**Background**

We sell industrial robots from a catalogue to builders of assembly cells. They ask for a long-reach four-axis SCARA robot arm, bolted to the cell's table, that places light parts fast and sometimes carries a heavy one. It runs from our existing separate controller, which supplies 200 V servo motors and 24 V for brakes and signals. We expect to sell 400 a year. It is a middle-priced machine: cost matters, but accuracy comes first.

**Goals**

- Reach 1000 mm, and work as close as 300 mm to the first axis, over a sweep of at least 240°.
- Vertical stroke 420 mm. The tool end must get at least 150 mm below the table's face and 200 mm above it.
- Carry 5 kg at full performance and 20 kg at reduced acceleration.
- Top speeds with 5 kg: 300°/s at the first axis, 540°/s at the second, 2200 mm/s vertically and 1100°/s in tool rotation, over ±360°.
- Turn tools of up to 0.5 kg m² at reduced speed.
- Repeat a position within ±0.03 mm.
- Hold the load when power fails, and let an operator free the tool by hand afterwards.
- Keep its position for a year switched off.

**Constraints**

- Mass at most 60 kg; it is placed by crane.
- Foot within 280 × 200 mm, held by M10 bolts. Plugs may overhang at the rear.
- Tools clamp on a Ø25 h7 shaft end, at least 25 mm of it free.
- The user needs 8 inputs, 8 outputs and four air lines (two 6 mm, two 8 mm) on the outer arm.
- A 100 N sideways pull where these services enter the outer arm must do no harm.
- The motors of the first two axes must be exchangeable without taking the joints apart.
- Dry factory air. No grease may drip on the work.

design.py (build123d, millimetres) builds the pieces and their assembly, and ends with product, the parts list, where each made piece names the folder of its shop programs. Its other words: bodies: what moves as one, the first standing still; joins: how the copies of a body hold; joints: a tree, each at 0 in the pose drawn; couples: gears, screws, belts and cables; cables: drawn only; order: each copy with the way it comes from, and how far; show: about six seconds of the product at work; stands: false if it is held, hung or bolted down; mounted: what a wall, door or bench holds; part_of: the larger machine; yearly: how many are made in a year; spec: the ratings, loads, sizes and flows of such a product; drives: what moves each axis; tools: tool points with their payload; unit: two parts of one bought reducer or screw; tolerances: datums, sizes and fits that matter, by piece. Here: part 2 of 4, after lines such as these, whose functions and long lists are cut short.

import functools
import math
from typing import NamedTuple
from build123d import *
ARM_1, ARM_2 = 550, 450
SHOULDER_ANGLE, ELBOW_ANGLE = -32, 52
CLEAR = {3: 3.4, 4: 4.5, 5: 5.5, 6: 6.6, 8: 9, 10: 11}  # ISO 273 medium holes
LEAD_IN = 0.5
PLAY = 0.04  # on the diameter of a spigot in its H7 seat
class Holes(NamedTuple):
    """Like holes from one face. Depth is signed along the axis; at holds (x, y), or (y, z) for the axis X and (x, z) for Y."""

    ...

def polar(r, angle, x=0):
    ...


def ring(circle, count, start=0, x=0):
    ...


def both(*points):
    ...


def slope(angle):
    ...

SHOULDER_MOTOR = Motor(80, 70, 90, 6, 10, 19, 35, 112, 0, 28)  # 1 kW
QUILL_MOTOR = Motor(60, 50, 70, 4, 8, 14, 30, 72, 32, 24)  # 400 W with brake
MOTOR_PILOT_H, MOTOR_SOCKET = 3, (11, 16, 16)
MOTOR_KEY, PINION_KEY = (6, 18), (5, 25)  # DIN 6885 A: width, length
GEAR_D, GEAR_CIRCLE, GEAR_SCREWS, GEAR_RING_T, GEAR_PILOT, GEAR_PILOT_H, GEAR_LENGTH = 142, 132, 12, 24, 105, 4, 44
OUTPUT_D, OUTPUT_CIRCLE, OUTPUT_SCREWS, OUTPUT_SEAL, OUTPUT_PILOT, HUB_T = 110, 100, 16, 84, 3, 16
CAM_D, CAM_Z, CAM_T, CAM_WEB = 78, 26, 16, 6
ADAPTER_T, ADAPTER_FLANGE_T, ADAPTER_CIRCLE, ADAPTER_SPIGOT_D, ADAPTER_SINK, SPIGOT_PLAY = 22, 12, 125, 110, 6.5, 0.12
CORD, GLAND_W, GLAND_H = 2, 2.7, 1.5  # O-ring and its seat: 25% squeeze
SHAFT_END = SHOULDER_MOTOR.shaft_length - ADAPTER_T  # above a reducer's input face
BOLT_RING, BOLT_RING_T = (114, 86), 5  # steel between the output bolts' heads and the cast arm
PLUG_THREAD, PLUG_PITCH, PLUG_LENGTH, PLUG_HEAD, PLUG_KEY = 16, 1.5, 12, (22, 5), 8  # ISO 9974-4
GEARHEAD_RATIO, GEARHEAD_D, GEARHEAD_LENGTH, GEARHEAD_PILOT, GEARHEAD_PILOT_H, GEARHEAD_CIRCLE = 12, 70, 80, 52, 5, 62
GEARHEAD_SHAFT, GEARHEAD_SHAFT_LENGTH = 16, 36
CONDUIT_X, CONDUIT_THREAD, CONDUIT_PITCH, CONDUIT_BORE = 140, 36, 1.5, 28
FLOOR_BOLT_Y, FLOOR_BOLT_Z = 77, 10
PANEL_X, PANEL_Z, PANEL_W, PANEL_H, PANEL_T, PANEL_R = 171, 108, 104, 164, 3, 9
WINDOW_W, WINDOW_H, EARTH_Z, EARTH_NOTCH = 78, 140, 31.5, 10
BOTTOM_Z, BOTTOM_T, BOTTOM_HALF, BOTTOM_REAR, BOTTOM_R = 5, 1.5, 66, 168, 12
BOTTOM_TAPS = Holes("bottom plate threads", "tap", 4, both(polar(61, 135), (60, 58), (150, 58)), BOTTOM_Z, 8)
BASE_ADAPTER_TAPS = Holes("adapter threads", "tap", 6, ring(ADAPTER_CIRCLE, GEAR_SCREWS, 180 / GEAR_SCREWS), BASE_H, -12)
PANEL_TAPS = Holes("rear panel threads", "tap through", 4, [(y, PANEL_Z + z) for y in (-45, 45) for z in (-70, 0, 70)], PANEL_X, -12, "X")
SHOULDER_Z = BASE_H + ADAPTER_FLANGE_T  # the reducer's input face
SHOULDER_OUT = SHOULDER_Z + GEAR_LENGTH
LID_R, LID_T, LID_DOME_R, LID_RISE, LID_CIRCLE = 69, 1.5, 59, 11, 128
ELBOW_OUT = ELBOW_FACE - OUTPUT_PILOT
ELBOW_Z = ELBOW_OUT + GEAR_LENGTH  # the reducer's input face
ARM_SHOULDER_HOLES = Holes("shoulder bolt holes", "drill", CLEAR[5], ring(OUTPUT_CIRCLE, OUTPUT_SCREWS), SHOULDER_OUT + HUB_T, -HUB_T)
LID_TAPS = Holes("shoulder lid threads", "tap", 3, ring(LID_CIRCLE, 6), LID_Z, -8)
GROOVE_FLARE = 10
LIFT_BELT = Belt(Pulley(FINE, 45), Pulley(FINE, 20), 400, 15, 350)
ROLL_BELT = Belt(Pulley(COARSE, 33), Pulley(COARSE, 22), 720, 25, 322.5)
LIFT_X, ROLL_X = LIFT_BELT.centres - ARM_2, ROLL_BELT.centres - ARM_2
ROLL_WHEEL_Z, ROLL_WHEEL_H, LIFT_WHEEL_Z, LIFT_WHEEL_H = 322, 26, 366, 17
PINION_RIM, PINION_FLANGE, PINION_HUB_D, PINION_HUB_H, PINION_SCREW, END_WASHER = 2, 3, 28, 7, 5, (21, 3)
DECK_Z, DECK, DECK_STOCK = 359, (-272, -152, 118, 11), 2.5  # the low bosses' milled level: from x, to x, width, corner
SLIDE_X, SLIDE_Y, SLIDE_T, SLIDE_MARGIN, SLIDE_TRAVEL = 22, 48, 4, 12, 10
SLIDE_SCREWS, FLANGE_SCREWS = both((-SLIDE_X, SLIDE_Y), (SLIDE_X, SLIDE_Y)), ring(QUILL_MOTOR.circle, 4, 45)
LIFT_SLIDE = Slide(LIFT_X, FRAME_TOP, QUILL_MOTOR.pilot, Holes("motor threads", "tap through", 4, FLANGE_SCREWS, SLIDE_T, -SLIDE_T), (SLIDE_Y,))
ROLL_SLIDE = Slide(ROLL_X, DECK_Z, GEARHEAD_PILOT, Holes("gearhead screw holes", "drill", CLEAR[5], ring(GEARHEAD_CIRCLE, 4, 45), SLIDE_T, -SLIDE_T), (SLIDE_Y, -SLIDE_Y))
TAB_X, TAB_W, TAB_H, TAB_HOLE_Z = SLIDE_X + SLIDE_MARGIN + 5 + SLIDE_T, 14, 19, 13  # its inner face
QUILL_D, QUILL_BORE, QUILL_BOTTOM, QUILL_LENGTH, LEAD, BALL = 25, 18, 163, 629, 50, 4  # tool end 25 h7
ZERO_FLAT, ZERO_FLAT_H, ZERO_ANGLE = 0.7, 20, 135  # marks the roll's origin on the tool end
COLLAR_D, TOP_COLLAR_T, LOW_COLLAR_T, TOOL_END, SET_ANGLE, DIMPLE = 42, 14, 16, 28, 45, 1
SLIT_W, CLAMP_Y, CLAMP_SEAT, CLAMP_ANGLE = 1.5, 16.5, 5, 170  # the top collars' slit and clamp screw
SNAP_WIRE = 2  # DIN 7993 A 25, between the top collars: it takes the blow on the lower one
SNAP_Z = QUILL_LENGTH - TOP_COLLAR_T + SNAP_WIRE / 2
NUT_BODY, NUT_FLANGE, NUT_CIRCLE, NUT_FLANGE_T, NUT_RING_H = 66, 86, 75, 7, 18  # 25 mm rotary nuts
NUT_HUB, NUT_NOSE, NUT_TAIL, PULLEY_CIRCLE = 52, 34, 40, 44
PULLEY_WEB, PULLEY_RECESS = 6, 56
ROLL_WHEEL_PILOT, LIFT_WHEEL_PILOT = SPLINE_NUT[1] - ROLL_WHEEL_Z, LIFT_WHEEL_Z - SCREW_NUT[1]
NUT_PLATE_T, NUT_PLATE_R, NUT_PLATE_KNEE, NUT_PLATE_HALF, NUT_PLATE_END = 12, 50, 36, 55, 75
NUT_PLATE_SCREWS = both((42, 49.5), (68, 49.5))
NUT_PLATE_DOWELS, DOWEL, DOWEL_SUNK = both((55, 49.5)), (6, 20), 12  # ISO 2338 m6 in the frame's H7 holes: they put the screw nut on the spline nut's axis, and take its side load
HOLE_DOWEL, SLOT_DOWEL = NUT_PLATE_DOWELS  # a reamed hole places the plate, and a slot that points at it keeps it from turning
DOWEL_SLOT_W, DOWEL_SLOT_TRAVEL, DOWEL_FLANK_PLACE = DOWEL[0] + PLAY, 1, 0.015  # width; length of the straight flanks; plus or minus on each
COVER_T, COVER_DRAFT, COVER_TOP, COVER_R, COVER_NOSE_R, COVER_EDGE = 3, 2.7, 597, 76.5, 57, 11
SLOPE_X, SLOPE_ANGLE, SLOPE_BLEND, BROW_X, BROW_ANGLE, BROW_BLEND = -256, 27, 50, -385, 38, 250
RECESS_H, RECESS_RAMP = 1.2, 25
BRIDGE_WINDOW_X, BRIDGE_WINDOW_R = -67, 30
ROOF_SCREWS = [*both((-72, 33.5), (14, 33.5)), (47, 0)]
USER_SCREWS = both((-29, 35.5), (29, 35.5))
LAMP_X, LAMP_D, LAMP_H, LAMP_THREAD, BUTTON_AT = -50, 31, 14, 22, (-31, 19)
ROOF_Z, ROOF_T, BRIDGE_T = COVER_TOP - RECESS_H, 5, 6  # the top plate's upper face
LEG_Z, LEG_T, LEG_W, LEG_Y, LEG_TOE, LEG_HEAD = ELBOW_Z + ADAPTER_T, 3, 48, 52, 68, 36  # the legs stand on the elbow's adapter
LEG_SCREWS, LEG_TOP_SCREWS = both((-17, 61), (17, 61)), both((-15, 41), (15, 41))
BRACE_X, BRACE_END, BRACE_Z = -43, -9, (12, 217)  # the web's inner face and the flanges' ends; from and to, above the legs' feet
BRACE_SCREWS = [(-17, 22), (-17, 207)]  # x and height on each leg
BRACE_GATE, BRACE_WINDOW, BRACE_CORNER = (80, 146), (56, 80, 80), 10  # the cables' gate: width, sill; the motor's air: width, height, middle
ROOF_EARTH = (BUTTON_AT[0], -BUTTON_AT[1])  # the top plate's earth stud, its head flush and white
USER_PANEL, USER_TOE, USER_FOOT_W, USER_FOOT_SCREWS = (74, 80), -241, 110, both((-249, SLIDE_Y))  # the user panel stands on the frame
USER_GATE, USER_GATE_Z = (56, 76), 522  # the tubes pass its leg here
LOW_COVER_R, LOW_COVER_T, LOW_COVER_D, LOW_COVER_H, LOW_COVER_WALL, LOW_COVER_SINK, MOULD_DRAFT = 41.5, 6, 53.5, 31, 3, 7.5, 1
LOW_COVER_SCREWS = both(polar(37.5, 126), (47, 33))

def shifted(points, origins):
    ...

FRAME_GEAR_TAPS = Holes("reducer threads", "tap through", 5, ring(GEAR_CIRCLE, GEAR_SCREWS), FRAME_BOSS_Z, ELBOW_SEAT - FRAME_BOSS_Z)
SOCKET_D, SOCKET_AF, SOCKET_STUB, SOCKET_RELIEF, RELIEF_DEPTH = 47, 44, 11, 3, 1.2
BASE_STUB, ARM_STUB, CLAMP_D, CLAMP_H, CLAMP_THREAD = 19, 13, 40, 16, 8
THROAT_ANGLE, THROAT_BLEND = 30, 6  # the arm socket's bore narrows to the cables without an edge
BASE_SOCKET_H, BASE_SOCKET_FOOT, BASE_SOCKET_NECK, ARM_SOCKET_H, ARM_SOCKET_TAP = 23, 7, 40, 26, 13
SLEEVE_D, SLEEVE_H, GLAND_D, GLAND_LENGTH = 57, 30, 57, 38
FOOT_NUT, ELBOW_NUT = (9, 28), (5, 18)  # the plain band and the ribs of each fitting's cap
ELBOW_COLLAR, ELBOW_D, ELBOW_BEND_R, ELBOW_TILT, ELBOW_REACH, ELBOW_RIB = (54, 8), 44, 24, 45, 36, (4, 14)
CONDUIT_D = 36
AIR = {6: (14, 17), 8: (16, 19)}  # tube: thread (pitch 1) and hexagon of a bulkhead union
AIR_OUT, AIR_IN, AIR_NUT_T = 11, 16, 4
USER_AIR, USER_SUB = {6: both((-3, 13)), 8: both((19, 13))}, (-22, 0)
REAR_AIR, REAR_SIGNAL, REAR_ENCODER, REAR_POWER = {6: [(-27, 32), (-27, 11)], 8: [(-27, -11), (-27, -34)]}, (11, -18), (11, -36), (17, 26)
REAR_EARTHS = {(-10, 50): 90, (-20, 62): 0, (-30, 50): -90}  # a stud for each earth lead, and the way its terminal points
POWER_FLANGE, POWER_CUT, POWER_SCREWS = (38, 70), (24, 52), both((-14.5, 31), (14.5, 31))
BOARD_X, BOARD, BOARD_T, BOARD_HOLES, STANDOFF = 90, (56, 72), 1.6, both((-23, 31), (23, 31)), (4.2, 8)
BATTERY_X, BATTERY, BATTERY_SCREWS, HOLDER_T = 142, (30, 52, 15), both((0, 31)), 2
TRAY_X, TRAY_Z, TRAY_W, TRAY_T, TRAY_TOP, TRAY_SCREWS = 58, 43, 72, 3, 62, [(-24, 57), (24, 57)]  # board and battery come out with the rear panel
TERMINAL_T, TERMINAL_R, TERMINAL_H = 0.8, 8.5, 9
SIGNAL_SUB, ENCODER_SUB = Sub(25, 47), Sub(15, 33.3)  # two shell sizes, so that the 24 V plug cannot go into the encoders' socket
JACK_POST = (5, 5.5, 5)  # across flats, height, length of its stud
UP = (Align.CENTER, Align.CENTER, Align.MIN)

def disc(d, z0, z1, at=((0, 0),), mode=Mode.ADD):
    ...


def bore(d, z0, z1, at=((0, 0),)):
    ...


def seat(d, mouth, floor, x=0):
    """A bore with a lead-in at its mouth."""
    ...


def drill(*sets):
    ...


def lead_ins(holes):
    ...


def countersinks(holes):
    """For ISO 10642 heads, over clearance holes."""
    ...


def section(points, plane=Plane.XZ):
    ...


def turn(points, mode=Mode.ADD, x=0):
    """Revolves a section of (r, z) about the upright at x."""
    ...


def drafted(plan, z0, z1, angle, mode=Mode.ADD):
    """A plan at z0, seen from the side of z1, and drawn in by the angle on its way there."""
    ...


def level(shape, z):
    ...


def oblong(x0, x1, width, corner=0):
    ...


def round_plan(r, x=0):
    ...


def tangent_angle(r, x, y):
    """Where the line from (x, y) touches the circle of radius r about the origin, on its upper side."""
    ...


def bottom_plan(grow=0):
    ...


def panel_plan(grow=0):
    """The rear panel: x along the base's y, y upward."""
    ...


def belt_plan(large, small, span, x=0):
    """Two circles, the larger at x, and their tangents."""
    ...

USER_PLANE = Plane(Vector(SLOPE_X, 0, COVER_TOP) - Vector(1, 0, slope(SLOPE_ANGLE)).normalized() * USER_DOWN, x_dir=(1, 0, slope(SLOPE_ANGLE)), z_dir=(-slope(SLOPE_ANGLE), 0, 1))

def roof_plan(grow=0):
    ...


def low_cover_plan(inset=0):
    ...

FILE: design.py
def screw_notches(width):
    with BuildSketch() as sketch:
        for x, y in LOW_COVER_SCREWS:
            SlotCenterPoint((1.2 * x, 1.2 * y), (x, y), width)
    return sketch.sketch


def low_cover_room():
    """The hollow of the flange, round its screw bosses, and the sleeve's bore."""
    with BuildPart() as part:
        extrude(low_cover_plan(LOW_COVER_WALL), LOW_COVER_WALL - LOW_COVER_T)
        extrude(screw_notches(LOW_COVER_SINK + 5), -LOW_COVER_T, mode=Mode.SUBTRACT)
        drafted(round_plan(LOW_COVER_D / 2 - LOW_COVER_WALL), 0, -LOW_COVER_H, MOULD_DRAFT)
    return part.part


def make_lower_cover():
    with BuildPart() as part:
        drafted(low_cover_plan(), 0, -LOW_COVER_T, 2 * MOULD_DRAFT)
        drafted(round_plan(LOW_COVER_D / 2), 0, -LOW_COVER_H, MOULD_DRAFT)
        fillet(level(part, -LOW_COVER_H), 1.5)
        fillet(level(part, -LOW_COVER_T).filter_by(lambda e: e.is_closed), 1)
        add(low_cover_room(), mode=Mode.SUBTRACT)
        bore(CLEAR[3], -LOW_COVER_T, 0, LOW_COVER_SCREWS)
        extrude(Plane.XY.offset(-LOW_COVER_WALL) * screw_notches(LOW_COVER_SINK), LOW_COVER_WALL - LOW_COVER_T, mode=Mode.SUBTRACT)
    return part.part


# ================================================================ turned pieces
def broken(points, size=LEAD_IN, sharp=()):
    """A section of (r, z), drawn anticlockwise, with its outside corners chamfered."""
    out = []
    for k, p in enumerate(points):
        a, b = points[k - 1], points[(k + 1) % len(points)]
        square = (p[0] - a[0]) * (b[0] - p[0]) + (p[1] - a[1]) * (b[1] - p[1]) == 0
        convex = (p[0] - a[0]) * (b[1] - p[1]) - (p[1] - a[1]) * (b[0] - p[0]) > 0
        if square and convex and p[0] > 0 and k not in sharp:
            out += [tuple(p[i] + (q[i] - p[i]) * size / math.dist(p, q) for i in (0, 1)) for q in (a, b)]
        else:
            out.append(p)
    return out


def adapter_section(outside):
    """z = 0 is the reducer's face. Each pilot has an O-ring's seat round it."""
    motor, pilot, depth = SHOULDER_MOTOR.pilot / 2, GEAR_PILOT / 2, GEAR_PILOT_H + 0.5
    inside = [(pilot + GLAND_W, 0), (pilot + GLAND_W, -GLAND_H), (pilot, -GLAND_H), (pilot, -depth), (motor, -depth)]
    inside += [(motor, GLAND_H - ADAPTER_T), (motor + GLAND_W, GLAND_H - ADAPTER_T), (motor + GLAND_W, -ADAPTER_T)]
    return broken(inside + outside, 0.3)


SPIGOT_R = (ADAPTER_SPIGOT_D - SPIGOT_PLAY) / 2
SHOULDER_ADAPTER = adapter_section([(SPIGOT_R, -ADAPTER_T), (SPIGOT_R, -ADAPTER_FLANGE_T), (GEAR_D / 2, -ADAPTER_FLANGE_T), (GEAR_D / 2, 0)])
ELBOW_ADAPTER = adapter_section([(GEAR_D / 2, -ADAPTER_T), (GEAR_D / 2, 0)])
MOTOR_TAPS = Holes("motor threads", "tap", 6, ring(SHOULDER_MOTOR.circle, 4, 45), -ADAPTER_T, 11.5)
SHOULDER_ADAPTER_HOLES = Holes("base screw holes", "drill", CLEAR[6], BASE_ADAPTER_TAPS.at, 0, -ADAPTER_FLANGE_T)
SHOULDER_ADAPTER_SINKS = Holes("counterbores", "spot face", 11, BASE_ADAPTER_TAPS.at, 0, -ADAPTER_SINK)
SHOULDER_GEAR_TAPS = Holes("reducer threads", "tap through", 5, FRAME_GEAR_TAPS.at, 0, -ADAPTER_FLANGE_T)
ELBOW_ADAPTER_HOLES = Holes("reducer screw holes", "drill", CLEAR[5], FRAME_GEAR_TAPS.at, -ADAPTER_T, ADAPTER_T)
LEG_TAPS = Holes("harness leg threads", "tap", 5, LEG_SCREWS, -ADAPTER_T, 11)


def make_shoulder_adapter():
    with BuildPart() as part:
        turn(SHOULDER_ADAPTER)
        drill(MOTOR_TAPS, SHOULDER_ADAPTER_HOLES, SHOULDER_ADAPTER_SINKS, SHOULDER_GEAR_TAPS)
    return part.part


def make_elbow_adapter():
    with BuildPart() as part:
        turn(ELBOW_ADAPTER)
        drill(MOTOR_TAPS, ELBOW_ADAPTER_HOLES, LEG_TAPS)
    return part.part


def lid_crown(offset=0):
    """The dome's radius of curvature, and the height of its centre."""
    r = (LID_DOME_R**2 + LID_RISE**2) / (2 * LID_RISE)
    return r + offset, LID_RISE - r


LID_HOLES = Holes("screw holes", "drill", CLEAR[3], LID_TAPS.at, LID_T, -LID_T)
LID_BLEND = 12


def lid_line(offset=0):
    """The lid's inside from its crown to its rim; with offset, its outside."""
    (r, centre), blend = lid_crown(offset), LID_BLEND - offset
    angle = math.acos((LID_BLEND - centre) / (r + blend))
    toe = (r + blend) * math.sin(angle)
    on_dome = lambda a: (r * math.sin(a), centre + r * math.cos(a))
    with BuildLine() as line:
        ThreePointArc(on_dome(0), on_dome(angle / 2), on_dome(angle))
        ThreePointArc(on_dome(angle), (toe - blend * math.sin(angle / 2), LID_BLEND - blend * math.cos(angle / 2)), (toe, offset))
        Line((toe, offset), (LID_R, offset))
    return line.line


def make_shoulder_lid():
    with BuildPart() as part:
        with BuildSketch(Plane.XZ):
            with BuildLine():
                add([lid_line(), lid_line(LID_T)])
                Line((0, LID_RISE), (0, LID_RISE + LID_T))
                Line((LID_R, 0), (LID_R, LID_T))
            make_face()
        revolve(axis=Axis.Z)
        drill(LID_HOLES)
    return part.part


def teeth_plan(pulley):
    """Grooves with a round bottom, flanks that flare, and rounded tips."""
    depth, r = pulley.profile.depth, pulley.profile.groove_r
    centre, (x, y) = pulley.r - depth + r, polar(r, 90 + GROOVE_FLARE)
    mouth = y + depth * slope(GROOVE_FLARE)
    with BuildSketch() as groove:
        with BuildLine():
            ThreePointArc((x, y), (-r, 0), (x, -y))
            Polyline((x, -y), (x + depth, -mouth), (x + depth, mouth), (x, y))
        make_face()
    with BuildSketch() as sketch:
        Circle(pulley.r)
        with PolarLocations(centre, pulley.teeth):
            add(groove.sketch, mode=Mode.SUBTRACT)
        fillet(sketch.vertices().filter_by(lambda v: math.hypot(v.X, v.Y) > pulley.r - 0.01), pulley.profile.tip_r)
    return sketch.sketch


def nut_pulley_section(pulley, height, pilot):
    """z = 0 faces the nut, whose hub enters the pilot."""
    hub, nose, recess, web = NUT_HUB / 2, NUT_NOSE / 2 + 0.5, PULLEY_RECESS / 2, pilot + PULLEY_WEB
    return broken([(hub, 0), (pulley.r + 1, 0), (pulley.r + 1, height), (recess, height), (recess, web), (nose, web), (nose, pilot), (hub, pilot)], 0.3, sharp=(1, 2))


def nut_pulley_holes(pilot):
    return Holes("screw holes", "drill", CLEAR[5], ring(PULLEY_CIRCLE, 6), pilot + PULLEY_WEB, -PULLEY_WEB)


def nut_pulley(pulley, height, pilot):
    with BuildPart() as part:
        extrude(teeth_plan(pulley), height)
        turn(nut_pulley_section(pulley, height, pilot), Mode.INTERSECT)
        drill(nut_pulley_holes(pilot))
    return part.part


def make_roll_pulley():
    return nut_pulley(ROLL_BELT.wheel, ROLL_WHEEL_H, ROLL_WHEEL_PILOT)


def make_lift_pulley():
    return nut_pulley(LIFT_BELT.wheel, LIFT_WHEEL_H, LIFT_WHEEL_PILOT)


def turned(points):
    with BuildPart() as part:
        turn(points)
    return part.part


COLLAR_BORE_R, SET_SCREW, SET_SCREWS = (QUILL_D + PLAY) / 2, 5, 4


def radial(r, z):
    """Planes on a circle that look outward, where the lower collar's set screws lie."""
    return [Plane((*p, z), z_dir=(*p, 0)) for p in ring(2 * r, SET_SCREWS, SET_ANGLE)]


LOWER_COLLAR = broken([(COLLAR_BORE_R, 0), (COLLAR_D / 2, 0), (COLLAR_D / 2, LOW_COLLAR_T), (COLLAR_BORE_R, LOW_COLLAR_T)])
SNAP_ROOM_R, SNAP_ROOM_H = QUILL_D / 2 + SNAP_WIRE / 2 + 0.1, SNAP_WIRE + 0.2  # under the upper collar the ring cannot spread
TOP_COLLAR = broken([(SNAP_ROOM_R, 0), (COLLAR_D / 2, 0), (COLLAR_D / 2, TOP_COLLAR_T), (COLLAR_BORE_R, TOP_COLLAR_T), (COLLAR_BORE_R, SNAP_ROOM_H), (SNAP_ROOM_R, SNAP_ROOM_H)], 0.3)
CLAMP_SINK = Holes("counterbore", "spot face", 8, [(CLAMP_Y, TOP_COLLAR_T / 2)], COLLAR_D / 2, CLAMP_SEAT - COLLAR_D / 2, "X")
CLAMP_HOLE = Holes("screw hole", "drill", CLEAR[4], CLAMP_SINK.at, CLAMP_SEAT, -CLAMP_SEAT, "X")
CLAMP_TAP = Holes("clamp thread", "tap through", 4, CLAMP_SINK.at, -SLIT_W / 2, -15, "X")


def make_lower_collar():
    with BuildPart() as part:
        turn(LOWER_COLLAR)
        with Locations(*radial(QUILL_D / 2 - 1, LOW_COLLAR_T / 2)):
            Cylinder(SET_SCREW / 2, COLLAR_D / 2, align=UP, mode=Mode.SUBTRACT)
    return part.part


def make_top_collar():
    with BuildPart() as part:
        turn(TOP_COLLAR)
        drill(CLAMP_SINK, CLAMP_HOLE, CLAMP_TAP)
        with Locations((0, COLLAR_D / 2)):
            Box(SLIT_W, COLLAR_D / 2, TOP_COLLAR_T, align=UP, mode=Mode.SUBTRACT)
    return part.part


def stub(z, way, length=SOCKET_STUB):
    """A male conduit thread with its relief, from the shoulder at z to the bore."""
    r, low = CONDUIT_THREAD / 2, CONDUIT_THREAD / 2 - RELIEF_DEPTH
    steps = [(low, 0), (low, SOCKET_RELIEF), (r, SOCKET_RELIEF), (r, length - 1), (r - 1, length), (CONDUIT_BORE / 2 + 1, length), (CONDUIT_BORE / 2, length - 1)]
    return [(radius, z + way * along) for radius, along in steps][::way]


BASE_SOCKET = [*stub(0, -1, BASE_STUB), (SOCKET_D / 2, 0), (SOCKET_D / 2, BASE_SOCKET_FOOT), (BASE_SOCKET_NECK / 2, BASE_SOCKET_H - 5), (BASE_SOCKET_NECK / 2, BASE_SOCKET_H), *stub(BASE_SOCKET_H, 1)]
ARM_SOCKET_TAPS = Holes("conduit thread", "tap", CONDUIT_THREAD, [(0, 0)], ARM_SOCKET_H, -ARM_SOCKET_TAP, fine=CONDUIT_PITCH)
ARM_SOCKET = [*stub(0, -1, ARM_STUB), (SOCKET_D / 2, 0), (SOCKET_D / 2, ARM_SOCKET_H - LEAD_IN), (SOCKET_D / 2 - LEAD_IN, ARM_SOCKET_H), (CONDUIT_BORE / 2, ARM_SOCKET_H)]
SLEEVE = broken([(CONDUIT_THREAD / 2, 0), (SLEEVE_D / 2, 0), (SLEEVE_D / 2, SLEEVE_H), (CONDUIT_THREAD / 2, SLEEVE_H)], sharp=(0, 3))


THROAT_TOP = (ARM_SOCKET_TAPS.core / 2, ARM_SOCKET_H - ARM_SOCKET_TAPS.drilled)
THROAT_Z = THROAT_TOP[1] - (THROAT_TOP[0] - CONDUIT_BORE / 2) / slope(THROAT_ANGLE)


def socket(points, height):
    with BuildPart() as part:
        turn(points)
        with Locations(*[(x, y, 0) for x, y in both((0, SOCKET_AF / 2 + 5))]):
            Box(SOCKET_D, 10, height, align=UP, mode=Mode.SUBTRACT)
    return part.part


def make_base_socket():
    return socket(BASE_SOCKET, BASE_SOCKET_H)


def make_arm_socket():
    with BuildPart() as part:
        add(socket(ARM_SOCKET, ARM_SOCKET_H))
        drill(ARM_SOCKET_TAPS)
        turn([(0, THROAT_Z), (CONDUIT_BORE / 2, THROAT_Z), THROAT_TOP, (0, THROAT_TOP[1])], Mode.SUBTRACT)
        fillet(level(part, THROAT_Z), THROAT_BLEND)
    return part.part


def make_conduit_sleeve():
    return turned(SLEEVE)


# ================================================================ plates
NUT_PLATE_TAPS = Holes("screw nut threads", "tap through", 5, ring(NUT_CIRCLE, 6), 0, NUT_PLATE_T)
NUT_PLATE_HOLES = Holes("screw holes", "drill", CLEAR[5], NUT_PLATE_SCREWS, 0, NUT_PLATE_T)
NUT_PLATE_DOWEL_HOLE = Holes("dowel hole", "ream", DOWEL[0], [HOLE_DOWEL], 0, NUT_PLATE_T)


def nut_plate_plan():
    x, y = polar(NUT_PLATE_R, tangent_angle(NUT_PLATE_R, NUT_PLATE_KNEE, NUT_PLATE_HALF))
    with BuildSketch() as sketch:
        with BuildLine():
            ThreePointArc((x, y), (-NUT_PLATE_R, 0), (x, -y))
            FilletPolyline((x, -y), (NUT_PLATE_KNEE, -NUT_PLATE_HALF), (NUT_PLATE_END, -NUT_PLATE_HALF), (NUT_PLATE_END, NUT_PLATE_HALF), (NUT_PLATE_KNEE, NUT_PLATE_HALF), (x, y), radius=5)
        make_face()
    return sketch.sketch


def dowel_slot_plan(grow=0):
    with BuildSketch() as sketch:
        with Locations(SLOT_DOWEL):
            SlotCenterToCenter(DOWEL_SLOT_TRAVEL, DOWEL_SLOT_W + 2 * grow, rotation=90)
    return sketch.sketch


def make_nut_plate():
    with BuildPart() as part:
        extrude(nut_plate_plan(), NUT_PLATE_T)
        seat(NUT_BODY, NUT_PLATE_T, 0)
        drill(NUT_PLATE_TAPS, NUT_PLATE_HOLES, NUT_PLATE_DOWEL_HOLE, lead_ins(NUT_PLATE_DOWEL_HOLE))
        extrude(dowel_slot_plan(), NUT_PLATE_T, mode=Mode.SUBTRACT)
        extrude(dowel_slot_plan(LEAD_IN), LEAD_IN, taper=45, mode=Mode.SUBTRACT)
    return part.part


def pierce(d, points):
    with Locations(*points):
        Circle(d / 2, mode=Mode.SUBTRACT)


def plate(plan, thickness, *holes):
    with BuildPart() as part:
        extrude(plan, thickness)
        drill(*holes)
    return part.part


def through(d, points, thickness, fine=0):
    return Holes("threads", "tap through", d, points, thickness, -thickness, fine=fine)


def slide_plan(slide):
    with BuildSketch() as sketch:
        Rectangle(2 * (SLIDE_X + SLIDE_MARGIN), 2 * SLIDE_Y + TAB_W)
        fillet([v for v in sketch.vertices() if v.X < 0 or math.copysign(SLIDE_Y, v.Y) not in slide.tabs], 4)
        pierce(slide.pilot + 0.2, [(0, 0)])
        with Locations(*SLIDE_SCREWS):
            SlotCenterToCenter(SLIDE_TRAVEL, CLEAR[5], mode=Mode.SUBTRACT)
    return sketch.sketch


def sliding_plate(slide):
    edge, outer = SLIDE_X + SLIDE_MARGIN, TAB_X + SLIDE_T
    with BuildPart() as part:
        extrude(slide_plan(slide), SLIDE_T)
        for y in slide.tabs:
            with BuildSketch(Plane.XZ.offset(-y)) as tab:
                Polygon((edge, 0), (outer, 0), (outer, TAB_H), (TAB_X, TAB_H), (TAB_X, SLIDE_T), (edge, SLIDE_T), align=None)
                for corner, r in (((TAB_X, SLIDE_T), SLIDE_T), ((outer, 0), 2 * SLIDE_T)):
                    fillet(tab.vertices().sort_by_distance(corner)[0], r)
            extrude(amount=TAB_W / 2, both=True)
        drill(slide.holes, slide.tension_taps)
    return part.part


def make_motor_plate():
    return sliding_plate(LIFT_SLIDE)


def make_gearhead_plate():
    return sliding_plate(ROLL_SLIDE)


LEG_H = ROOF_Z - ROOF_T - BRIDGE_T - LEG_Z
LEG_WINDOW, LEG_CORNER, LEG_NOTCH = (16, 150), 4, 10  # the notch clears a reducer screw
LEG_HOLES = [Holes("foot holes", "drill", CLEAR[5], LEG_SCREWS[1::2], 0, LEG_T), Holes("head holes", "drill", CLEAR[4], LEG_TOP_SCREWS[1::2], LEG_H, -LEG_T)]
LEG_BRACE_TAPS = Holes("brace threads", "tap through", 4, [(side * x, z) for x, z in BRACE_SCREWS for side in (-1, 1)], LEG_Y, -LEG_T, "Y")  # one leg serves either side


def make_harness_leg():
    inner, outer = LEG_Y - LEG_T, LEG_Y
    with BuildPart() as part:
        with BuildSketch(Plane.YZ) as profile:
            Polygon((inner, 0), (LEG_TOE, 0), (LEG_TOE, LEG_T), (outer, LEG_T), (outer, LEG_H), (LEG_HEAD, LEG_H), (LEG_HEAD, LEG_H - LEG_T), (inner, LEG_H - LEG_T), align=None)
            for corner, r in (((outer, LEG_T), 1), ((inner, LEG_H - LEG_T), 1), ((inner, 0), 2), ((outer, LEG_H), 2)):
                fillet(profile.vertices().sort_by_distance(corner)[0], r * LEG_T)
        extrude(amount=LEG_W / 2, both=True)
        fillet(part.edges().filter_by(Axis.Z).group_by(Axis.Y)[-1], LEG_CORNER)
        with BuildSketch(Plane.XZ.offset(-outer)):
            with Locations((0, LEG_H / 2)):
                SlotOverall(LEG_WINDOW[1], LEG_WINDOW[0], rotation=90)
        extrude(amount=LEG_T, mode=Mode.SUBTRACT)
        with BuildSketch():
            SlotCenterPoint((0, LEG_TOE), (0, GEAR_CIRCLE / 2), LEG_NOTCH)
        extrude(amount=LEG_T, mode=Mode.SUBTRACT)
        drill(*LEG_HOLES, LEG_BRACE_TAPS)
    return part.part


BRACE_HOLES = [Holes("screw holes", "drill", CLEAR[4], BRACE_SCREWS, side * (LEG_Y + LEG_T), -side * LEG_T, "Y") for side in (-1, 1)]


def brace_openings():
    """In the web: x across the arm, y upward."""
    with BuildSketch() as sketch:
        with Locations((0, BRACE_GATE[1])):
            RectangleRounded(BRACE_GATE[0], BRACE_Z[1], BRACE_CORNER, align=(Align.CENTER, Align.MIN))
        with Locations((0, BRACE_WINDOW[2])):
            RectangleRounded(*BRACE_WINDOW[:2], BRACE_CORNER)
    return sketch.sketch


def make_harness_brace():
    """A channel that joins the legs before the motor: 100 N across the arm's socket move the top plate 0.35 mm in its gap of 0.5."""
    with BuildPart() as part:
        with BuildSketch(Plane.XY.offset(BRACE_Z[0])):
            add(oblong(BRACE_X - LEG_T, 0, 2 * (LEG_Y + LEG_T), 2 * LEG_T))
            add(oblong(BRACE_X, 0, 2 * LEG_Y, LEG_T), mode=Mode.SUBTRACT)
            add(oblong(BRACE_END, 0, 4 * LEG_Y), mode=Mode.SUBTRACT)
        extrude(amount=BRACE_Z[1] - BRACE_Z[0])
        extrude(Plane.YZ.offset(BRACE_X) * brace_openings(), -LEG_T, mode=Mode.SUBTRACT)
        drill(*BRACE_HOLES, *map(countersinks, BRACE_HOLES))  # flush heads let the legs' screws pass
    return part.part


BRIDGE_TAPS = through(4, ROOF_SCREWS + LEG_TOP_SCREWS, BRIDGE_T)
BUTTON_TAP = through(8, [BUTTON_AT], ROOF_T, 0.75)
ROOF_STUD_HOLE = Holes("earth stud hole", "drill", CLEAR[4], [ROOF_EARTH], ROOF_T, -ROOF_T)

def harness_bridge_plan():
    with BuildSketch() as window:
        add([oblong(BRIDGE_WINDOW_X, 0, 2 * BRIDGE_WINDOW_R), round_plan(BRIDGE_WINDOW_R)])
        fillet(window.vertices().group_by(Axis.X)[0], 8)
    with BuildSketch() as sketch:
        add([roof_plan(), oblong(-LEG_W / 2, LEG_W / 2, 2 * (LEG_Y - LEG_T), 4)])
        add(window.sketch, mode=Mode.SUBTRACT)
    return sketch.sketch


def make_harness_bridge():
    return plate(harness_bridge_plan(), BRIDGE_T, BRIDGE_TAPS)


def top_plate_plan():
    with BuildSketch() as sketch:
        add(roof_plan())
        pierce(CONDUIT_THREAD + 0.4, [(0, 0)])
        pierce(LAMP_THREAD + 0.3, [(LAMP_X, 0)])
        pierce(CLEAR[4], ROOF_SCREWS)
    return sketch.sketch


def make_top_plate():
    return plate(top_plate_plan(), ROOF_T, BUTTON_TAP, ROOF_STUD_HOLE, countersinks(ROOF_STUD_HOLE))


USER_BACK = USER_PLANE.offset(-RECESS_H - COVER_T - PANEL_T)  # the user panel's inner face
USER_BEND = USER_BACK.from_local_coords((USER_PANEL[0] / 2, 0, -PANEL_T))  # the centre of the bend into its leg
USER_LEG_X = USER_BEND.X + PANEL_T
USER_POSTS = [(USER_SUB[0] + y, USER_SUB[1] + x) for x, y in SIGNAL_SUB.posts]
USER_PANEL_TAPS = through(3, USER_SCREWS + USER_POSTS, PANEL_T)


def user_panel_plan():
    with BuildSketch() as sketch:
        Rectangle(*USER_PANEL)
        fillet(sketch.vertices().group_by(Axis.X)[0], 4)
        for tube, points in USER_AIR.items():
            pierce(AIR[tube][0] + 0.3, points)
        with Locations(USER_SUB):
            RectangleRounded(*SIGNAL_SUB.cut[::-1], 2, mode=Mode.SUBTRACT)
    return sketch.sketch


def user_foot_plan():
    with BuildSketch() as sketch:
        add(oblong(USER_LEG_X + 3 * PANEL_T, USER_TOE, USER_FOOT_W, 3))
        pierce(CLEAR[5], USER_FOOT_SCREWS)
    return sketch.sketch


def make_user_panel():
    """One bent strip: the sloping panel, its leg and its foot."""
    t, x, z = PANEL_T, USER_LEG_X, USER_BEND.Z
    on_bend = lambda r, angle: (USER_BEND.X + polar(r, angle)[0], z + polar(r, angle)[1])
    with BuildPart() as part:
        with Locations(USER_BACK):
            add(plate(user_panel_plan(), t, USER_PANEL_TAPS))
        with BuildSketch(Plane.XZ):
            with BuildLine():
                for r in (t, 2 * t):
                    RadiusArc(on_bend(r, 90 + SLOPE_ANGLE), on_bend(r, 0), r)
                Line(on_bend(t, 90 + SLOPE_ANGLE), on_bend(2 * t, 90 + SLOPE_ANGLE))
                FilletPolyline((x, z), (x, DECK_Z), (x + 4 * t, DECK_Z), radius=2 * t)
                FilletPolyline((x + t, z), (x + t, DECK_Z + t), (x + 4 * t, DECK_Z + t), radius=t)
                Line((x + 4 * t, DECK_Z), (x + 4 * t, DECK_Z + t))
            make_face()
        extrude(amount=USER_PANEL[1] / 2, both=True)
        extrude(Plane.XY.offset(DECK_Z) * user_foot_plan(), t)
        with BuildSketch(Plane.YZ.offset(x)):
            with Locations((0, USER_GATE_Z)):
                RectangleRounded(*USER_GATE, 8)
        extrude(amount=t, mode=Mode.SUBTRACT)
    return part.part


REAR_POSTS = shifted(SIGNAL_SUB.posts, [REAR_SIGNAL]) + shifted(ENCODER_SUB.posts, [REAR_ENCODER])
REAR_POWER_SCREWS = shifted(POWER_SCREWS, [REAR_POWER])
REAR_PANEL_TAPS = [through(3, REAR_POSTS + REAR_POWER_SCREWS, PANEL_T), through(4, list(REAR_EARTHS), PANEL_T)]
REAR_SCREWS, REAR_TRAY_SCREWS = (shifted(points, [(0, -PANEL_Z)]) for points in (PANEL_TAPS.at, TRAY_SCREWS))


def rear_panel_plan():
    with BuildSketch() as sketch:
        add(panel_plan())
        pierce(CLEAR[4], REAR_SCREWS)
        pierce(CLEAR[3], REAR_TRAY_SCREWS)
        SlotCenterPoint((0, -PANEL_H / 2), (0, EARTH_Z - PANEL_Z), EARTH_NOTCH, mode=Mode.SUBTRACT)
        for tube, points in REAR_AIR.items():
            pierce(AIR[tube][0] + 0.3, points)
        for at, cut in ((REAR_SIGNAL, SIGNAL_SUB.cut), (REAR_ENCODER, ENCODER_SUB.cut), (REAR_POWER, POWER_CUT)):
            with Locations(at):
                RectangleRounded(*cut, 2, mode=Mode.SUBTRACT)
    return sketch.sketch


def make_rear_panel():
    return plate(rear_panel_plan(), PANEL_T, *REAR_PANEL_TAPS)


STANDOFFS = shifted(BOARD_HOLES, [(BOARD_X, 0)])
BATTERY_TAPS = Holes("battery holder threads", "tap through", 3, shifted(BATTERY_SCREWS, [(BATTERY_X, 0)]), TRAY_Z, TRAY_T)
STANDOFF_HOLES = Holes("standoff holes", "drill", STANDOFF[0], STANDOFFS, TRAY_Z, TRAY_T)
TRAY_TAPS = Holes("flange threads", "tap through", 3, TRAY_SCREWS, PANEL_X, -TRAY_T, "X")


def make_board_tray():
    inner, floor = PANEL_X - TRAY_T, TRAY_Z + TRAY_T
    with BuildPart() as part:
        with BuildSketch(Plane.XZ) as profile:
            Polygon((TRAY_X, TRAY_Z), (PANEL_X, TRAY_Z), (PANEL_X, TRAY_TOP), (inner, TRAY_TOP), (inner, floor), (TRAY_X, floor), align=None)
            for corner, r in (((inner, floor), TRAY_T), ((PANEL_X, TRAY_Z), 2 * TRAY_T)):
                fillet(profile.vertices().sort_by_distance(corner)[0], r)
        extrude(amount=TRAY_W / 2, both=True)
        drill(STANDOFF_HOLES, BATTERY_TAPS, TRAY_TAPS)
    return part.part


def bottom_plate_plan():
    with BuildSketch() as sketch:
        add(bottom_plan())
        pierce(CLEAR[4], BOTTOM_TAPS.at)
    return sketch.sketch


def make_bottom_plate():
    return plate(bottom_plate_plan(), BOTTOM_T)


def ring_plan(outside, inside=0, holes=(), hole=CLEAR[3]):
    with BuildSketch() as sketch:
        Circle(outside / 2)
        if inside:
            pierce(inside, [(0, 0)])
        if holes:
            pierce(hole, holes)
    return sketch.sketch


def elbow_lid_plan():
    return ring_plan(2 * LID_R, holes=ring(LID_CIRCLE, 6, 30))


def make_elbow_lid():
    return plate(elbow_lid_plan(), LID_T)


def bolt_ring_plan():
    return ring_plan(*BOLT_RING, ARM_SHOULDER_HOLES.at, CLEAR[5])


def make_bolt_ring():
    return plate(bolt_ring_plan(), BOLT_RING_T)


def end_washer_plan():
    return ring_plan(END_WASHER[0], CLEAR[5])


def make_end_washer():
    return plate(end_washer_plan(), END_WASHER[1])


def make_battery_board():
    with BuildPart() as part:
        with BuildSketch():
            Rectangle(*BOARD)
            pierce(3.2, BOARD_HOLES)
        extrude(amount=BOARD_T)
    return part.part


# ================================================================ bought units
def motor_plan(motor, relieved=True):
    with BuildSketch() as sketch:
        Rectangle(motor.side, motor.side)
        chamfer(sketch.vertices(), motor.side * (0.3 if relieved else 0.08))
    return sketch.sketch


def motor_sockets(motor):
    """The middles of the power and the encoder socket; z = 0 is the flange's face."""
    x = motor.side / 2 + MOTOR_SOCKET[0] / 2
    return [(x, -8, motor.stator - 14), (x, 8, motor.stator + motor.brake + motor.encoder / 2)]


def motor_case(motor):
    with BuildPart() as part:
        extrude(motor_plan(motor, False), motor.flange)
        extrude(motor_plan(motor), motor.stator)
        disc(motor.pilot - PLAY, -MOTOR_PILOT_H, 0)
        with Locations(motor_sockets(motor)[0]):
            Box(*MOTOR_SOCKET)
        bore(motor.shaft + 0.06, -MOTOR_PILOT_H, motor.stator)
        bore(0.55 * motor.side + 1, 18, motor.stator - 16)
        bore(CLEAR[motor.screw], 0, motor.flange, ring(motor.circle, 4, 45))
    return part.part


def key_plan(key):
    with BuildSketch() as sketch:
        SlotOverall(key[1], key[0])
    return sketch.sketch


class ShaftEnd(NamedTuple):
    """A keyed and tapped shaft that runs from z = 0 down; key_z is the middle of its key."""

    d: float
    length: float
    key: tuple
    key_z: float
    thread: int

    @property
    def keyway(self):
        """The floor of its DIN 6885 keyway, on the +x side."""
        return Plane((self.d / 2 - self.key[0] / 2 - 0.5, 0, self.key_z), x_dir=(0, 0, 1), z_dir=(1, 0, 0))

    @property
    def key_top(self):
        return self.keyway.origin.X + self.key[0]

    @property
    def tap(self):
        return Holes("end thread", "tap through", self.thread, [(0, 0)], -self.length, 14)


LARGE_END = ShaftEnd(SHOULDER_MOTOR.shaft, SHOULDER_MOTOR.shaft_length, MOTOR_KEY, -24, 6)
SMALL_END = ShaftEnd(QUILL_MOTOR.shaft, QUILL_MOTOR.shaft_length, PINION_KEY, -16.5, 5)
GEARHEAD_END = ShaftEnd(GEARHEAD_SHAFT, GEARHEAD_SHAFT_LENGTH, PINION_KEY, -19.5, 5)


def keyed_shaft(end, top):
    with BuildPart() as part:
        turn([(0, -end.length), (end.d / 2 - LEAD_IN, -end.length), (end.d / 2, LEAD_IN - end.length), (end.d / 2, top), (0, top)])
        extrude(end.keyway * key_plan(end.key), end.key[0], mode=Mode.SUBTRACT)
        drill(end.tap)
    return part.part


def keyed_bore(end, mouth, floor):
    seat(end.d + 0.02, mouth, floor)
    extrude(Plane.XY.offset(mouth) * oblong(0, end.key_top + 0.3, end.key[0]), floor - mouth, mode=Mode.SUBTRACT)


def motor_rotor(motor, end):
    with BuildPart() as part:
        add(keyed_shaft(end, motor.stator + motor.brake + 8))
        disc(0.55 * motor.side, 19, motor.stator - 17)
        if motor.brake:
            disc(0.7 * motor.side, motor.stator + 6, motor.stator + 10)
    return part.part


def motor_encoder(motor):
    z = motor.stator + motor.brake
    with BuildPart() as part:
        extrude(Plane.XY.offset(z) * motor_plan(motor), motor.encoder)
        chamfer(level(part, z + motor.encoder), 2)
        with Locations(motor_sockets(motor)[1]):
            Box(*MOTOR_SOCKET)
        bore(motor.shaft + 1, z, z + 9)
    return part.part


def make_motor_brake():
    motor = QUILL_MOTOR
    with BuildPart() as part:
        extrude(Plane.XY.offset(motor.stator) * motor_plan(motor), motor.brake)
        bore(motor.shaft + 1, motor.stator, motor.stator + motor.brake)
        bore(0.7 * motor.side + 2, motor.stator + 5.8, motor.stator + 10.2)
    return part.part


OUTPUT_TAPS = Holes("output threads", "tap through", 5, ARM_SHOULDER_HOLES.at, GEAR_LENGTH, -13)


def race(play=0):
    """The circular spline's outside, round the crossed rollers to its teeth."""
    r, teeth = (OUTPUT_D - PLAY) / 2 + play, CAM_D / 2 + 1.5 - play
    return [(r, GEAR_RING_T), (r, 18 + play), (r + 3, 18 + play), (r + 3, 8 - play), (r, 8 - play), (r, 3 - play), (teeth, 3 - play), (teeth, CAM_Z + CAM_T)]


def make_flexspline():
    """With the bearing's outer ring; z = 0 is the input face."""
    cup, pilot, outside = CAM_D / 2 + 0.04, (GEAR_PILOT - PLAY) / 2, (GEAR_D - PLAY) / 2
    with BuildPart() as part:
        turn([(cup, -GEAR_PILOT_H), (pilot, -GEAR_PILOT_H), (pilot, 0), (outside, 0), (outside, GEAR_RING_T), *race(0.04), (cup, CAM_Z + CAM_T)])
        bore(CLEAR[5], 0, GEAR_RING_T, FRAME_GEAR_TAPS.at)
    return part.part


def make_circular_spline():
    """With the bearing's inner ring, and an O-ring's seat in its face."""
    (r, _), *wall, (teeth, _) = race()
    seal, floor = OUTPUT_SEAL / 2, GEAR_LENGTH - GLAND_H
    with BuildPart() as part:
        turn([*wall, (teeth, GEAR_LENGTH), (seal, GEAR_LENGTH), (seal, floor), (seal + GLAND_W, floor), (seal + GLAND_W, GEAR_LENGTH), (r, GEAR_LENGTH)])
        drill(OUTPUT_TAPS)
    return part.part


def make_wave_generator():
    with BuildPart() as part:
        disc(34, -10, CAM_Z)
        disc(CAM_D, CAM_Z, CAM_Z + CAM_T)
        keyed_bore(LARGE_END, -10, SHAFT_END)
        bore(CLEAR[6], SHAFT_END, CAM_Z)
        bore(14, SHAFT_END + CAM_WEB, CAM_Z + CAM_T)
    return part.part


GEARHEAD_TAPS = Holes("face threads", "tap through", 5, ROLL_SLIDE.holes.at, 0, 10)
GEARHEAD_MOTOR_TAPS = Holes("motor threads", "tap through", 4, FLANGE_SCREWS, GEARHEAD_LENGTH, -10)
CARRIER, SUN_HUB = (46, 8, 30), (34, 31, GEARHEAD_LENGTH - 6)  # diameter, from z, to z


def make_gearhead():
    """Its case; z = 0 is the face that lies on its plate."""
    with BuildPart() as part:
        disc(GEARHEAD_PILOT - PLAY, -GEARHEAD_PILOT_H, 0)
        disc(GEARHEAD_D, 0, GEARHEAD_LENGTH - QUILL_MOTOR.shaft_length)
        extrude(Plane.XY.offset(GEARHEAD_LENGTH) * motor_plan(QUILL_MOTOR, False), -QUILL_MOTOR.shaft_length)
        bore(GEARHEAD_SHAFT + 0.06, -GEARHEAD_PILOT_H, CARRIER[1])
        bore(SUN_HUB[0] - 8, CARRIER[1], GEARHEAD_LENGTH)
        for d, low, high in (CARRIER, SUN_HUB):
            bore(d + 0.06, low - 0.05, high + 0.05)
        seat(QUILL_MOTOR.pilot, GEARHEAD_LENGTH, GEARHEAD_LENGTH - MOTOR_PILOT_H - 1)
        drill(GEARHEAD_TAPS, GEARHEAD_MOTOR_TAPS)
    return part.part


def make_gearhead_shaft():
    with BuildPart() as part:
        add(keyed_shaft(GEARHEAD_END, CARRIER[1]))
        disc(*CARRIER)
        bore(8.1, CARRIER[1] + 8, CARRIER[2])
    return part.part


def make_gearhead_sun():
    with BuildPart() as part:
        disc(*SUN_HUB)
        disc(8, CARRIER[1] + 9, SUN_HUB[1])
        keyed_bore(SMALL_END, SUN_HUB[2], GEARHEAD_LENGTH - SMALL_END.length - 1)
    return part.part


def parallel_key(key):
    return plate(key_plan(key), key[0])


@functools.cache
def o_ring(inside):
    """At its free size; z = 0 is the floor of its seat."""
    with BuildPart() as part:
        with Locations((0, 0, GLAND_H / 2)):
            Torus((inside + GLAND_W) / 2, CORD / 2)
    return part.part


SPLINE_GROOVES = ring(QUILL_D + BALL / 2, 4)


def make_quill():
    """Two helical ball tracks and four straight ones; all run out at its upper end."""
    start = TOOL_END + LOW_COLLAR_T
    turns = math.ceil((QUILL_LENGTH - start) / LEAD)
    with BuildPart() as track:
        with BuildLine() as path:
            Helix(LEAD, LEAD, QUILL_D / 2 + BALL / 4)
        with BuildSketch(Plane.XZ):
            with Locations((QUILL_D / 2 + BALL / 4, 0)):
                Circle(BALL / 2)
        sweep(path=path.line, is_frenet=True)
    with BuildPart() as part:
        disc(QUILL_D, 0, QUILL_LENGTH)
        chamfer(level(part, 0), 0.5)
        bore(QUILL_BORE, 0, QUILL_LENGTH)
        bore(BALL, 0, QUILL_LENGTH, SPLINE_GROOVES)
        with Locations(*[Location((0, 0, start + k * LEAD), (0, 0, angle)) for k in range(turns) for angle in (0, 180)]):
            add(track.part, mode=Mode.SUBTRACT)
        with Locations(*radial(QUILL_D / 2 - DIMPLE, TOOL_END + LOW_COLLAR_T / 2)):
            Cylinder(SET_SCREW / 2 + 0.2, 2, align=UP, mode=Mode.SUBTRACT)
        with Locations((0, 0, SNAP_Z)):
            Torus(QUILL_D / 2, SNAP_WIRE / 2 + 0.02, mode=Mode.SUBTRACT)
        with PolarLocations(QUILL_D / 2, 1, ZERO_ANGLE):
            Box(2 * ZERO_FLAT, QUILL_D, ZERO_FLAT_H, align=UP, mode=Mode.SUBTRACT)
    return part.part


def make_snap_ring():
    with BuildPart() as part:
        with BuildSketch(Plane.XZ):
            with Locations((QUILL_D / 2, 0)):
                Circle(SNAP_WIRE / 2)
        revolve(axis=Axis.Z, revolution_arc=345)
    return part.part


def nut_race(play=0):
    r, low, high = NUT_HUB / 2 + 1 + play, -NUT_RING_H, NUT_FLANGE_T
    return [(r, low), (r, low + 5 - play), (r + 2, low + 5 - play), (r + 2, high - 5 + play), (r, high - 5 + play), (r, high)]


def make_nut_bearing():
    """The flanged outer ring of either nut; z = 0 is its seat."""
    with BuildPart() as part:
        body = (NUT_BODY - PLAY) / 2
        turn([*nut_race(0.03), (NUT_FLANGE / 2, NUT_FLANGE_T), (NUT_FLANGE / 2, 0), (body, 0), (body, LEAD_IN - NUT_RING_H), (body - LEAD_IN, -NUT_RING_H)])
        bore(CLEAR[5], 0, NUT_FLANGE_T, ring(NUT_CIRCLE, 6))
    return part.part


def pulley_taps(heights, seat_z):
    tail, face, _ = heights
    return Holes("pulley threads", "tap through", 5, ring(PULLEY_CIRCLE, 6), face - seat_z, math.copysign(12, tail - face))


def rotary_nut(heights, seat_z, splined):
    tail, face, nose = (z - seat_z for z in heights)
    with BuildPart() as part:
        turn([(0, -NUT_RING_H), *nut_race(), (0, NUT_FLANGE_T)])
        for d, z in ((NUT_TAIL, tail), (NUT_HUB - PLAY, face), (NUT_NOSE, nose)):
            disc(d, 0, z)
        with BuildSketch(Plane.XY.offset(tail)):
            Circle(QUILL_D / 2 + 0.03)
            if splined:
                pierce(BALL - 0.06, SPLINE_GROOVES)
        extrude(amount=nose - tail, mode=Mode.SUBTRACT)
        drill(pulley_taps(heights, seat_z))
    return part.part


def pinion_screws(belt, end, out=0):
    """The tips of a pinion's set screws, on the key and on the shaft, or so far out from them."""
    z = belt.width + 2 * PINION_RIM + PINION_HUB_H / 2
    return [Plane((*p, z), z_dir=(*p, 0)) for p in (polar(end.key_top + out, 0), polar(end.d / 2 + out, 90))]


def pinion(belt, end, recess=0):
    """Flanged and keyed; the shaft ends at the floor of its recess."""
    height = belt.width + 2 * PINION_RIM
    with BuildPart() as part:
        extrude(teeth_plan(belt.pinion), height)
        for z in (0, height - 1):
            disc(2 * (belt.pinion.r + PINION_FLANGE), z, z + 1)
        disc(PINION_HUB_D, height, height + PINION_HUB_H)
        keyed_bore(end, height + PINION_HUB_H, 0)
        if recess:
            bore(END_WASHER[0] + 1, 0, recess)
        with Locations(*pinion_screws(belt, end, -1)):
            Cylinder(2, PINION_HUB_D / 2, align=UP, mode=Mode.SUBTRACT)
    return part.part


def timing_belt(belt):
    with BuildPart() as part:
        for grow, mode in ((belt.wheel.profile.back, Mode.ADD), (0, Mode.SUBTRACT)):
            extrude(belt_plan(belt.wheel.r + grow, belt.pinion.r + grow, belt.centres), belt.width, mode=mode)
    return part.part


def hexagon(across):
    with BuildSketch() as sketch:
        RegularPolygon(across / 2, 6, major_radius=False, rotation=30)
    return sketch.sketch


def lock_nut(thread, across, thickness):
    with BuildPart() as part:
        extrude(hexagon(across), thickness)
        bore(thread, 0, thickness)
    return part.part


def make_harness_clamp():
    with BuildPart() as part:
        disc(CLAMP_D, -CLAMP_H, 0)
        chamfer(level(part, -CLAMP_H), 3)
        with Locations(*[(0, side * CLAMP_D / 2, -CLAMP_H) for side in (-1, 1)]):
            Box(CLAMP_D, 4, CLAMP_H - CLAMP_THREAD - 1, align=UP, mode=Mode.SUBTRACT)
        bore(CONDUIT_THREAD, -CLAMP_THREAD, 0)
        bore(CONDUIT_BORE, -CLAMP_H, 0)
    return part.part


def make_hub_plug():
    with BuildPart() as part:
        turn(broken([(0, -PLUG_LENGTH), (PLUG_THREAD / 2, -PLUG_LENGTH), (PLUG_THREAD / 2, 0), (PLUG_HEAD[0] / 2, 0), (PLUG_HEAD[0] / 2, PLUG_HEAD[1]), (0, PLUG_HEAD[1])], 1, sharp=(3,)))
        extrude(Plane.XY.offset(PLUG_HEAD[1]) * hexagon(PLUG_KEY), -PLUG_KEY, mode=Mode.SUBTRACT)
    return part.part


def pin(d, length):
    return turned(broken([(0, 0), (d / 2, 0), (d / 2, length), (0, length)]))


def make_ring_terminal():
    with BuildPart() as part:
        disc(8, 0, TERMINAL_T)
        extrude(oblong(0, TERMINAL_R, 4), TERMINAL_T)
        disc(4, 0, TERMINAL_H, [(TERMINAL_R, 0)])
        bore(4.3, 0, TERMINAL_T)
    return part.part


def air_union(tube):
    thread, across = AIR[tube]
    with BuildPart() as part:
        extrude(hexagon(across), 4)
        disc(thread - 1, 4, AIR_OUT - 2)
        disc(tube + 3, AIR_OUT - 2, AIR_OUT - 1)
        disc(thread - 1.5, AIR_OUT - 1, AIR_OUT)
        disc(thread, -AIR_IN, 0)
        bore(tube + 0.1, -AIR_IN, AIR_OUT)
    return part.part


def sub_socket(sub):
    half, (width, height), rows = sub.span / 2, sub.cut, ((sub.poles // 2 + 1, -1.4), (sub.poles // 2, 1.4))
    with BuildPart() as part:
        extrude(oblong(-half - 3, half + 3, 12.5, 1), 1)
        extrude(oblong(0.5 - width / 2, width / 2 - 0.5, height - 0.6, 2), -8)
        with BuildSketch() as shell:
            Trapezoid(sub.span - 8, 8.4, 80)
            fillet(shell.vertices(), 2)
        extrude(amount=7)
        bore(1.1, 3, 7, [(2.77 * (k - count / 2 + 0.5), y) for count, y in rows for k in range(count)])
        bore(3.2, 0, 1, sub.posts)
    return part.part


def make_jack_post():
    """It holds a D-sub socket to its panel, and takes the plug's locking screw."""
    across, height, stud = JACK_POST
    with BuildPart() as part:
        extrude(hexagon(across), height)
        disc(3, -stud, 0)
        bore(3, 1, height)
    return part.part


def make_power_socket():
    with BuildPart() as part:
        extrude(oblong(-POWER_FLANGE[0] / 2, POWER_FLANGE[0] / 2, POWER_FLANGE[1], 3), 4)
        extrude(oblong(-15, 15, POWER_CUT[1] + 2, 4), 18)
        extrude(oblong(0.5 - POWER_CUT[0] / 2, POWER_CUT[0] / 2 - 0.5, POWER_CUT[1] - 1, 2), -8)
        extrude(Plane.XY.offset(8) * oblong(-12, 12, POWER_CUT[1] - 4, 2), 10, mode=Mode.SUBTRACT)
        with Locations((0, 0, 8)), GridLocations(5.5, 6, 4, 7):
            Cylinder(0.8, 8, align=UP)
        bore(CLEAR[3], 0, 4, POWER_SCREWS)
    return part.part


def make_lamp():
    with BuildPart() as part:
        disc(LAMP_D, 0, LAMP_H)
        fillet(level(part, LAMP_H), 10)
        disc(LAMP_THREAD, -24, 0)
    return part.part


def make_brake_button():
    with BuildPart() as part:
        disc(11, 0, 2)
        disc(6, 2, 3.5)
        disc(8, -16, 0)
    return part.part


def make_battery():
    return plate(oblong(-BATTERY[0] / 2, BATTERY[0] / 2, BATTERY[1], 2), BATTERY[2])


def make_battery_holder():
    """Two end stops, and two springy arms whose barbs reach 0.6 over the pack. It carries no current."""
    wall, x, y, top = 1.5, BATTERY[0] / 2 + 0.1, BATTERY[1] / 2 + 0.1, HOLDER_T + BATTERY[2] + 0.1
    with BuildPart() as part:
        extrude(oblong(-x - wall, x + wall, TRAY_W - 2, 2), HOLDER_T)
        with Locations(*[(0, side * (y + wall / 2), 0) for side in (-1, 1)]):
            Box(x, wall, 7, align=UP)
        for side in (-1, 1):
            arm = [(x, 0), (x + wall, 0), (x + wall, top + 2.5), (x + 0.3, top + 2.5), (x - 0.7, top), (x, top)]
            extrude(section([(side * a, z) for a, z in arm]), 8, both=True)
        bore(CLEAR[3], 0, HOLDER_T, BATTERY_SCREWS)
    return part.part


def gland_nut(length, band, ribs):
    """The cap that grips the conduit: a plain band, and ribs above it."""
    with BuildPart() as part:
        disc(GLAND_D - 3, 0, length)
        chamfer(level(part, length), 4)
        disc(GLAND_D, 0, band)
        with Locations((0, 0, band)), PolarLocations(GLAND_D / 2 - 2.5, ribs):
            Box(4, math.pi * GLAND_D / ribs / 2, length - band - 6, align=UP)
    return part.part


def swivel_race(play=0):
    r = CONDUIT_BORE / 2 + 4 + play
    return [(r + 2, 2 - play), (r + 2, 5 + play), (r, 5 + play), (r, ELBOW_COLLAR[1])]


def swivel_base(d, bevel):
    with BuildPart() as part:
        r, h = d / 2, ELBOW_COLLAR[1]
        turn([(CONDUIT_BORE / 2, -SOCKET_STUB), (CONDUIT_BORE / 2, 1.9), *swivel_race(0.1), (r - bevel, h), (r, h - bevel), (r, 0), (CONDUIT_THREAD / 2, 0), (CONDUIT_THREAD / 2, -SOCKET_STUB)])
    return part.part


ELBOW_FOOT = ELBOW_COLLAR[1] + 0.2
ELBOW_MOUTH = Plane((ELBOW_BEND_R * (1 - math.cos(math.radians(ELBOW_TILT))), 0, ELBOW_FOOT + ELBOW_BEND_R * math.sin(math.radians(ELBOW_TILT))), z_dir=(slope(ELBOW_TILT), 0, 1))
SWIVEL_NECK = [(CONDUIT_BORE / 2, 2), *swivel_race()[:-1], (swivel_race()[-1][0], ELBOW_FOOT), (CONDUIT_BORE / 2, ELBOW_FOOT)]


def make_foot_swivel():
    with BuildPart() as part:
        turn(SWIVEL_NECK)
        with Locations((0, 0, ELBOW_FOOT)):
            add(gland_nut(GLAND_LENGTH - ELBOW_FOOT, *FOOT_NUT))
        bore(CONDUIT_BORE, 0, GLAND_LENGTH)
        bore(CONDUIT_D + 0.4, 10, GLAND_LENGTH)
    return part.part


def make_swivel_elbow():
    with BuildPart() as part:
        turn(SWIVEL_NECK)
        bend = Axis((ELBOW_BEND_R, 0, ELBOW_FOOT), (0, 1, 0))
        revolve(Plane.XY.offset(ELBOW_FOOT) * ring_plan(ELBOW_D, CONDUIT_BORE), bend, ELBOW_TILT)
        rib = oblong(-ELBOW_D / 2 - ELBOW_RIB[0], -ELBOW_D / 2 + ELBOW_RIB[0], ELBOW_RIB[1], 2)
        revolve((Plane.XY.offset(ELBOW_FOOT) * rib).rotate(bend, 5), bend, ELBOW_TILT - 7)
        with Locations(ELBOW_MOUTH.offset(ELBOW_REACH - GLAND_LENGTH + 6)):
            add(gland_nut(GLAND_LENGTH - 6, *ELBOW_NUT))
        with Locations(ELBOW_MOUTH):
            disc(ELBOW_D, 0, 10)
            bore(CONDUIT_BORE, 0, ELBOW_REACH)
            bore(CONDUIT_D + 0.4, 10, ELBOW_REACH)
    return part.part


def tube(outside, inside, length):
    return plate(ring_plan(outside, inside), length)


@functools.cache
def screw(standard, d, length):
    """z = 0 is the face under the head; the top of a countersunk or set screw."""
    key = {3: 2.5, 4: 3, 5: 4, 6: 5, 8: 6, 10: 8, 12: 10}[d]
    head = {3: 5.5, 4: 7, 5: 8.5, 6: 10, 8: 13, 10: 16, 12: 18}[d] / 2
    tip = [(0, -length), (d / 2 - 0.12 * d, -length), (d / 2, 0.12 * d - length)]
    crown, top, key = {
        "ISO4762": ([(d / 2, 0), (head, 0), (head, 0.9 * d), (head - 0.1 * d, d)], d, key),
        "ISO7380": ([(d / 2, 0), (0.95 * d, 0), (0.95 * d, 0.08 * d), (0.82 * d, 0.27 * d), (0.62 * d, 0.44 * d), (0.4 * d, 0.55 * d)], 0.55 * d, 0.63 * d),
        "ISO10642": ([(d / 2, -0.62 * d), (1.12 * d, 0)], 0, 0.63 * d),
        "ISO4026": ([(d / 2, 0)], 0, d / 2),
    }[standard]
    with BuildPart() as part:
        turn([*tip, *crown, (0, top)])
        extrude(Plane.XY.offset(top) * hexagon(key), -0.45 * d, mode=Mode.SUBTRACT)
    return part.part


def make_floor_bolt():
    return screw("ISO4762", 10, FLOOR_BOLT_Z)


# ================================================================ places
SHOULDER = Rot(0, 0, SHOULDER_ANGLE)
ELBOW = SHOULDER * Pos(-ARM_1, 0, 0) * Rot(0, 0, ELBOW_ANGLE)
QUILL = ELBOW * Pos(-ARM_2, 0, 0)
FLIP = Rot(180, 0, 0)
GEAR_1, GEAR_2 = Pos(0, 0, SHOULDER_Z), ELBOW * Pos(0, 0, ELBOW_Z) * FLIP
OUTPUT_1, OUTPUT_2 = SHOULDER * GEAR_1, SHOULDER * Pos(-ARM_1, 0, ELBOW_Z) * FLIP
BOLT_RINGS = [SHOULDER * Pos(0, 0, SHOULDER_OUT + HUB_T), SHOULDER * Pos(-ARM_1, 0, ELBOW_OUT - HUB_T) * FLIP]
LIFT_PLATE, ROLL_PLATE = (ELBOW * Pos(slide.x, 0, slide.z) for slide in (LIFT_SLIDE, ROLL_SLIDE))
SLIDES = [(LIFT_PLATE, LIFT_SLIDE), (ROLL_PLATE, ROLL_SLIDE)]
GEARHEAD = ROLL_PLATE * Pos(0, 0, SLIDE_T)
MOTOR_1, MOTOR_2 = (gear * Pos(0, 0, -ADAPTER_T) * FLIP for gear in (GEAR_1, GEAR_2))
MOTOR_3, MOTOR_4 = LIFT_PLATE * Pos(0, 0, SLIDE_T) * Rot(0, 0, 90), GEARHEAD * Pos(0, 0, GEARHEAD_LENGTH)
PINION_3, PINION_4 = ELBOW * Pos(LIFT_X, 0, LIFT_BELT.z - PINION_RIM) * Rot(0, 0, 90), ELBOW * Pos(ROLL_X, 0, ROLL_BELT.z - PINION_RIM)
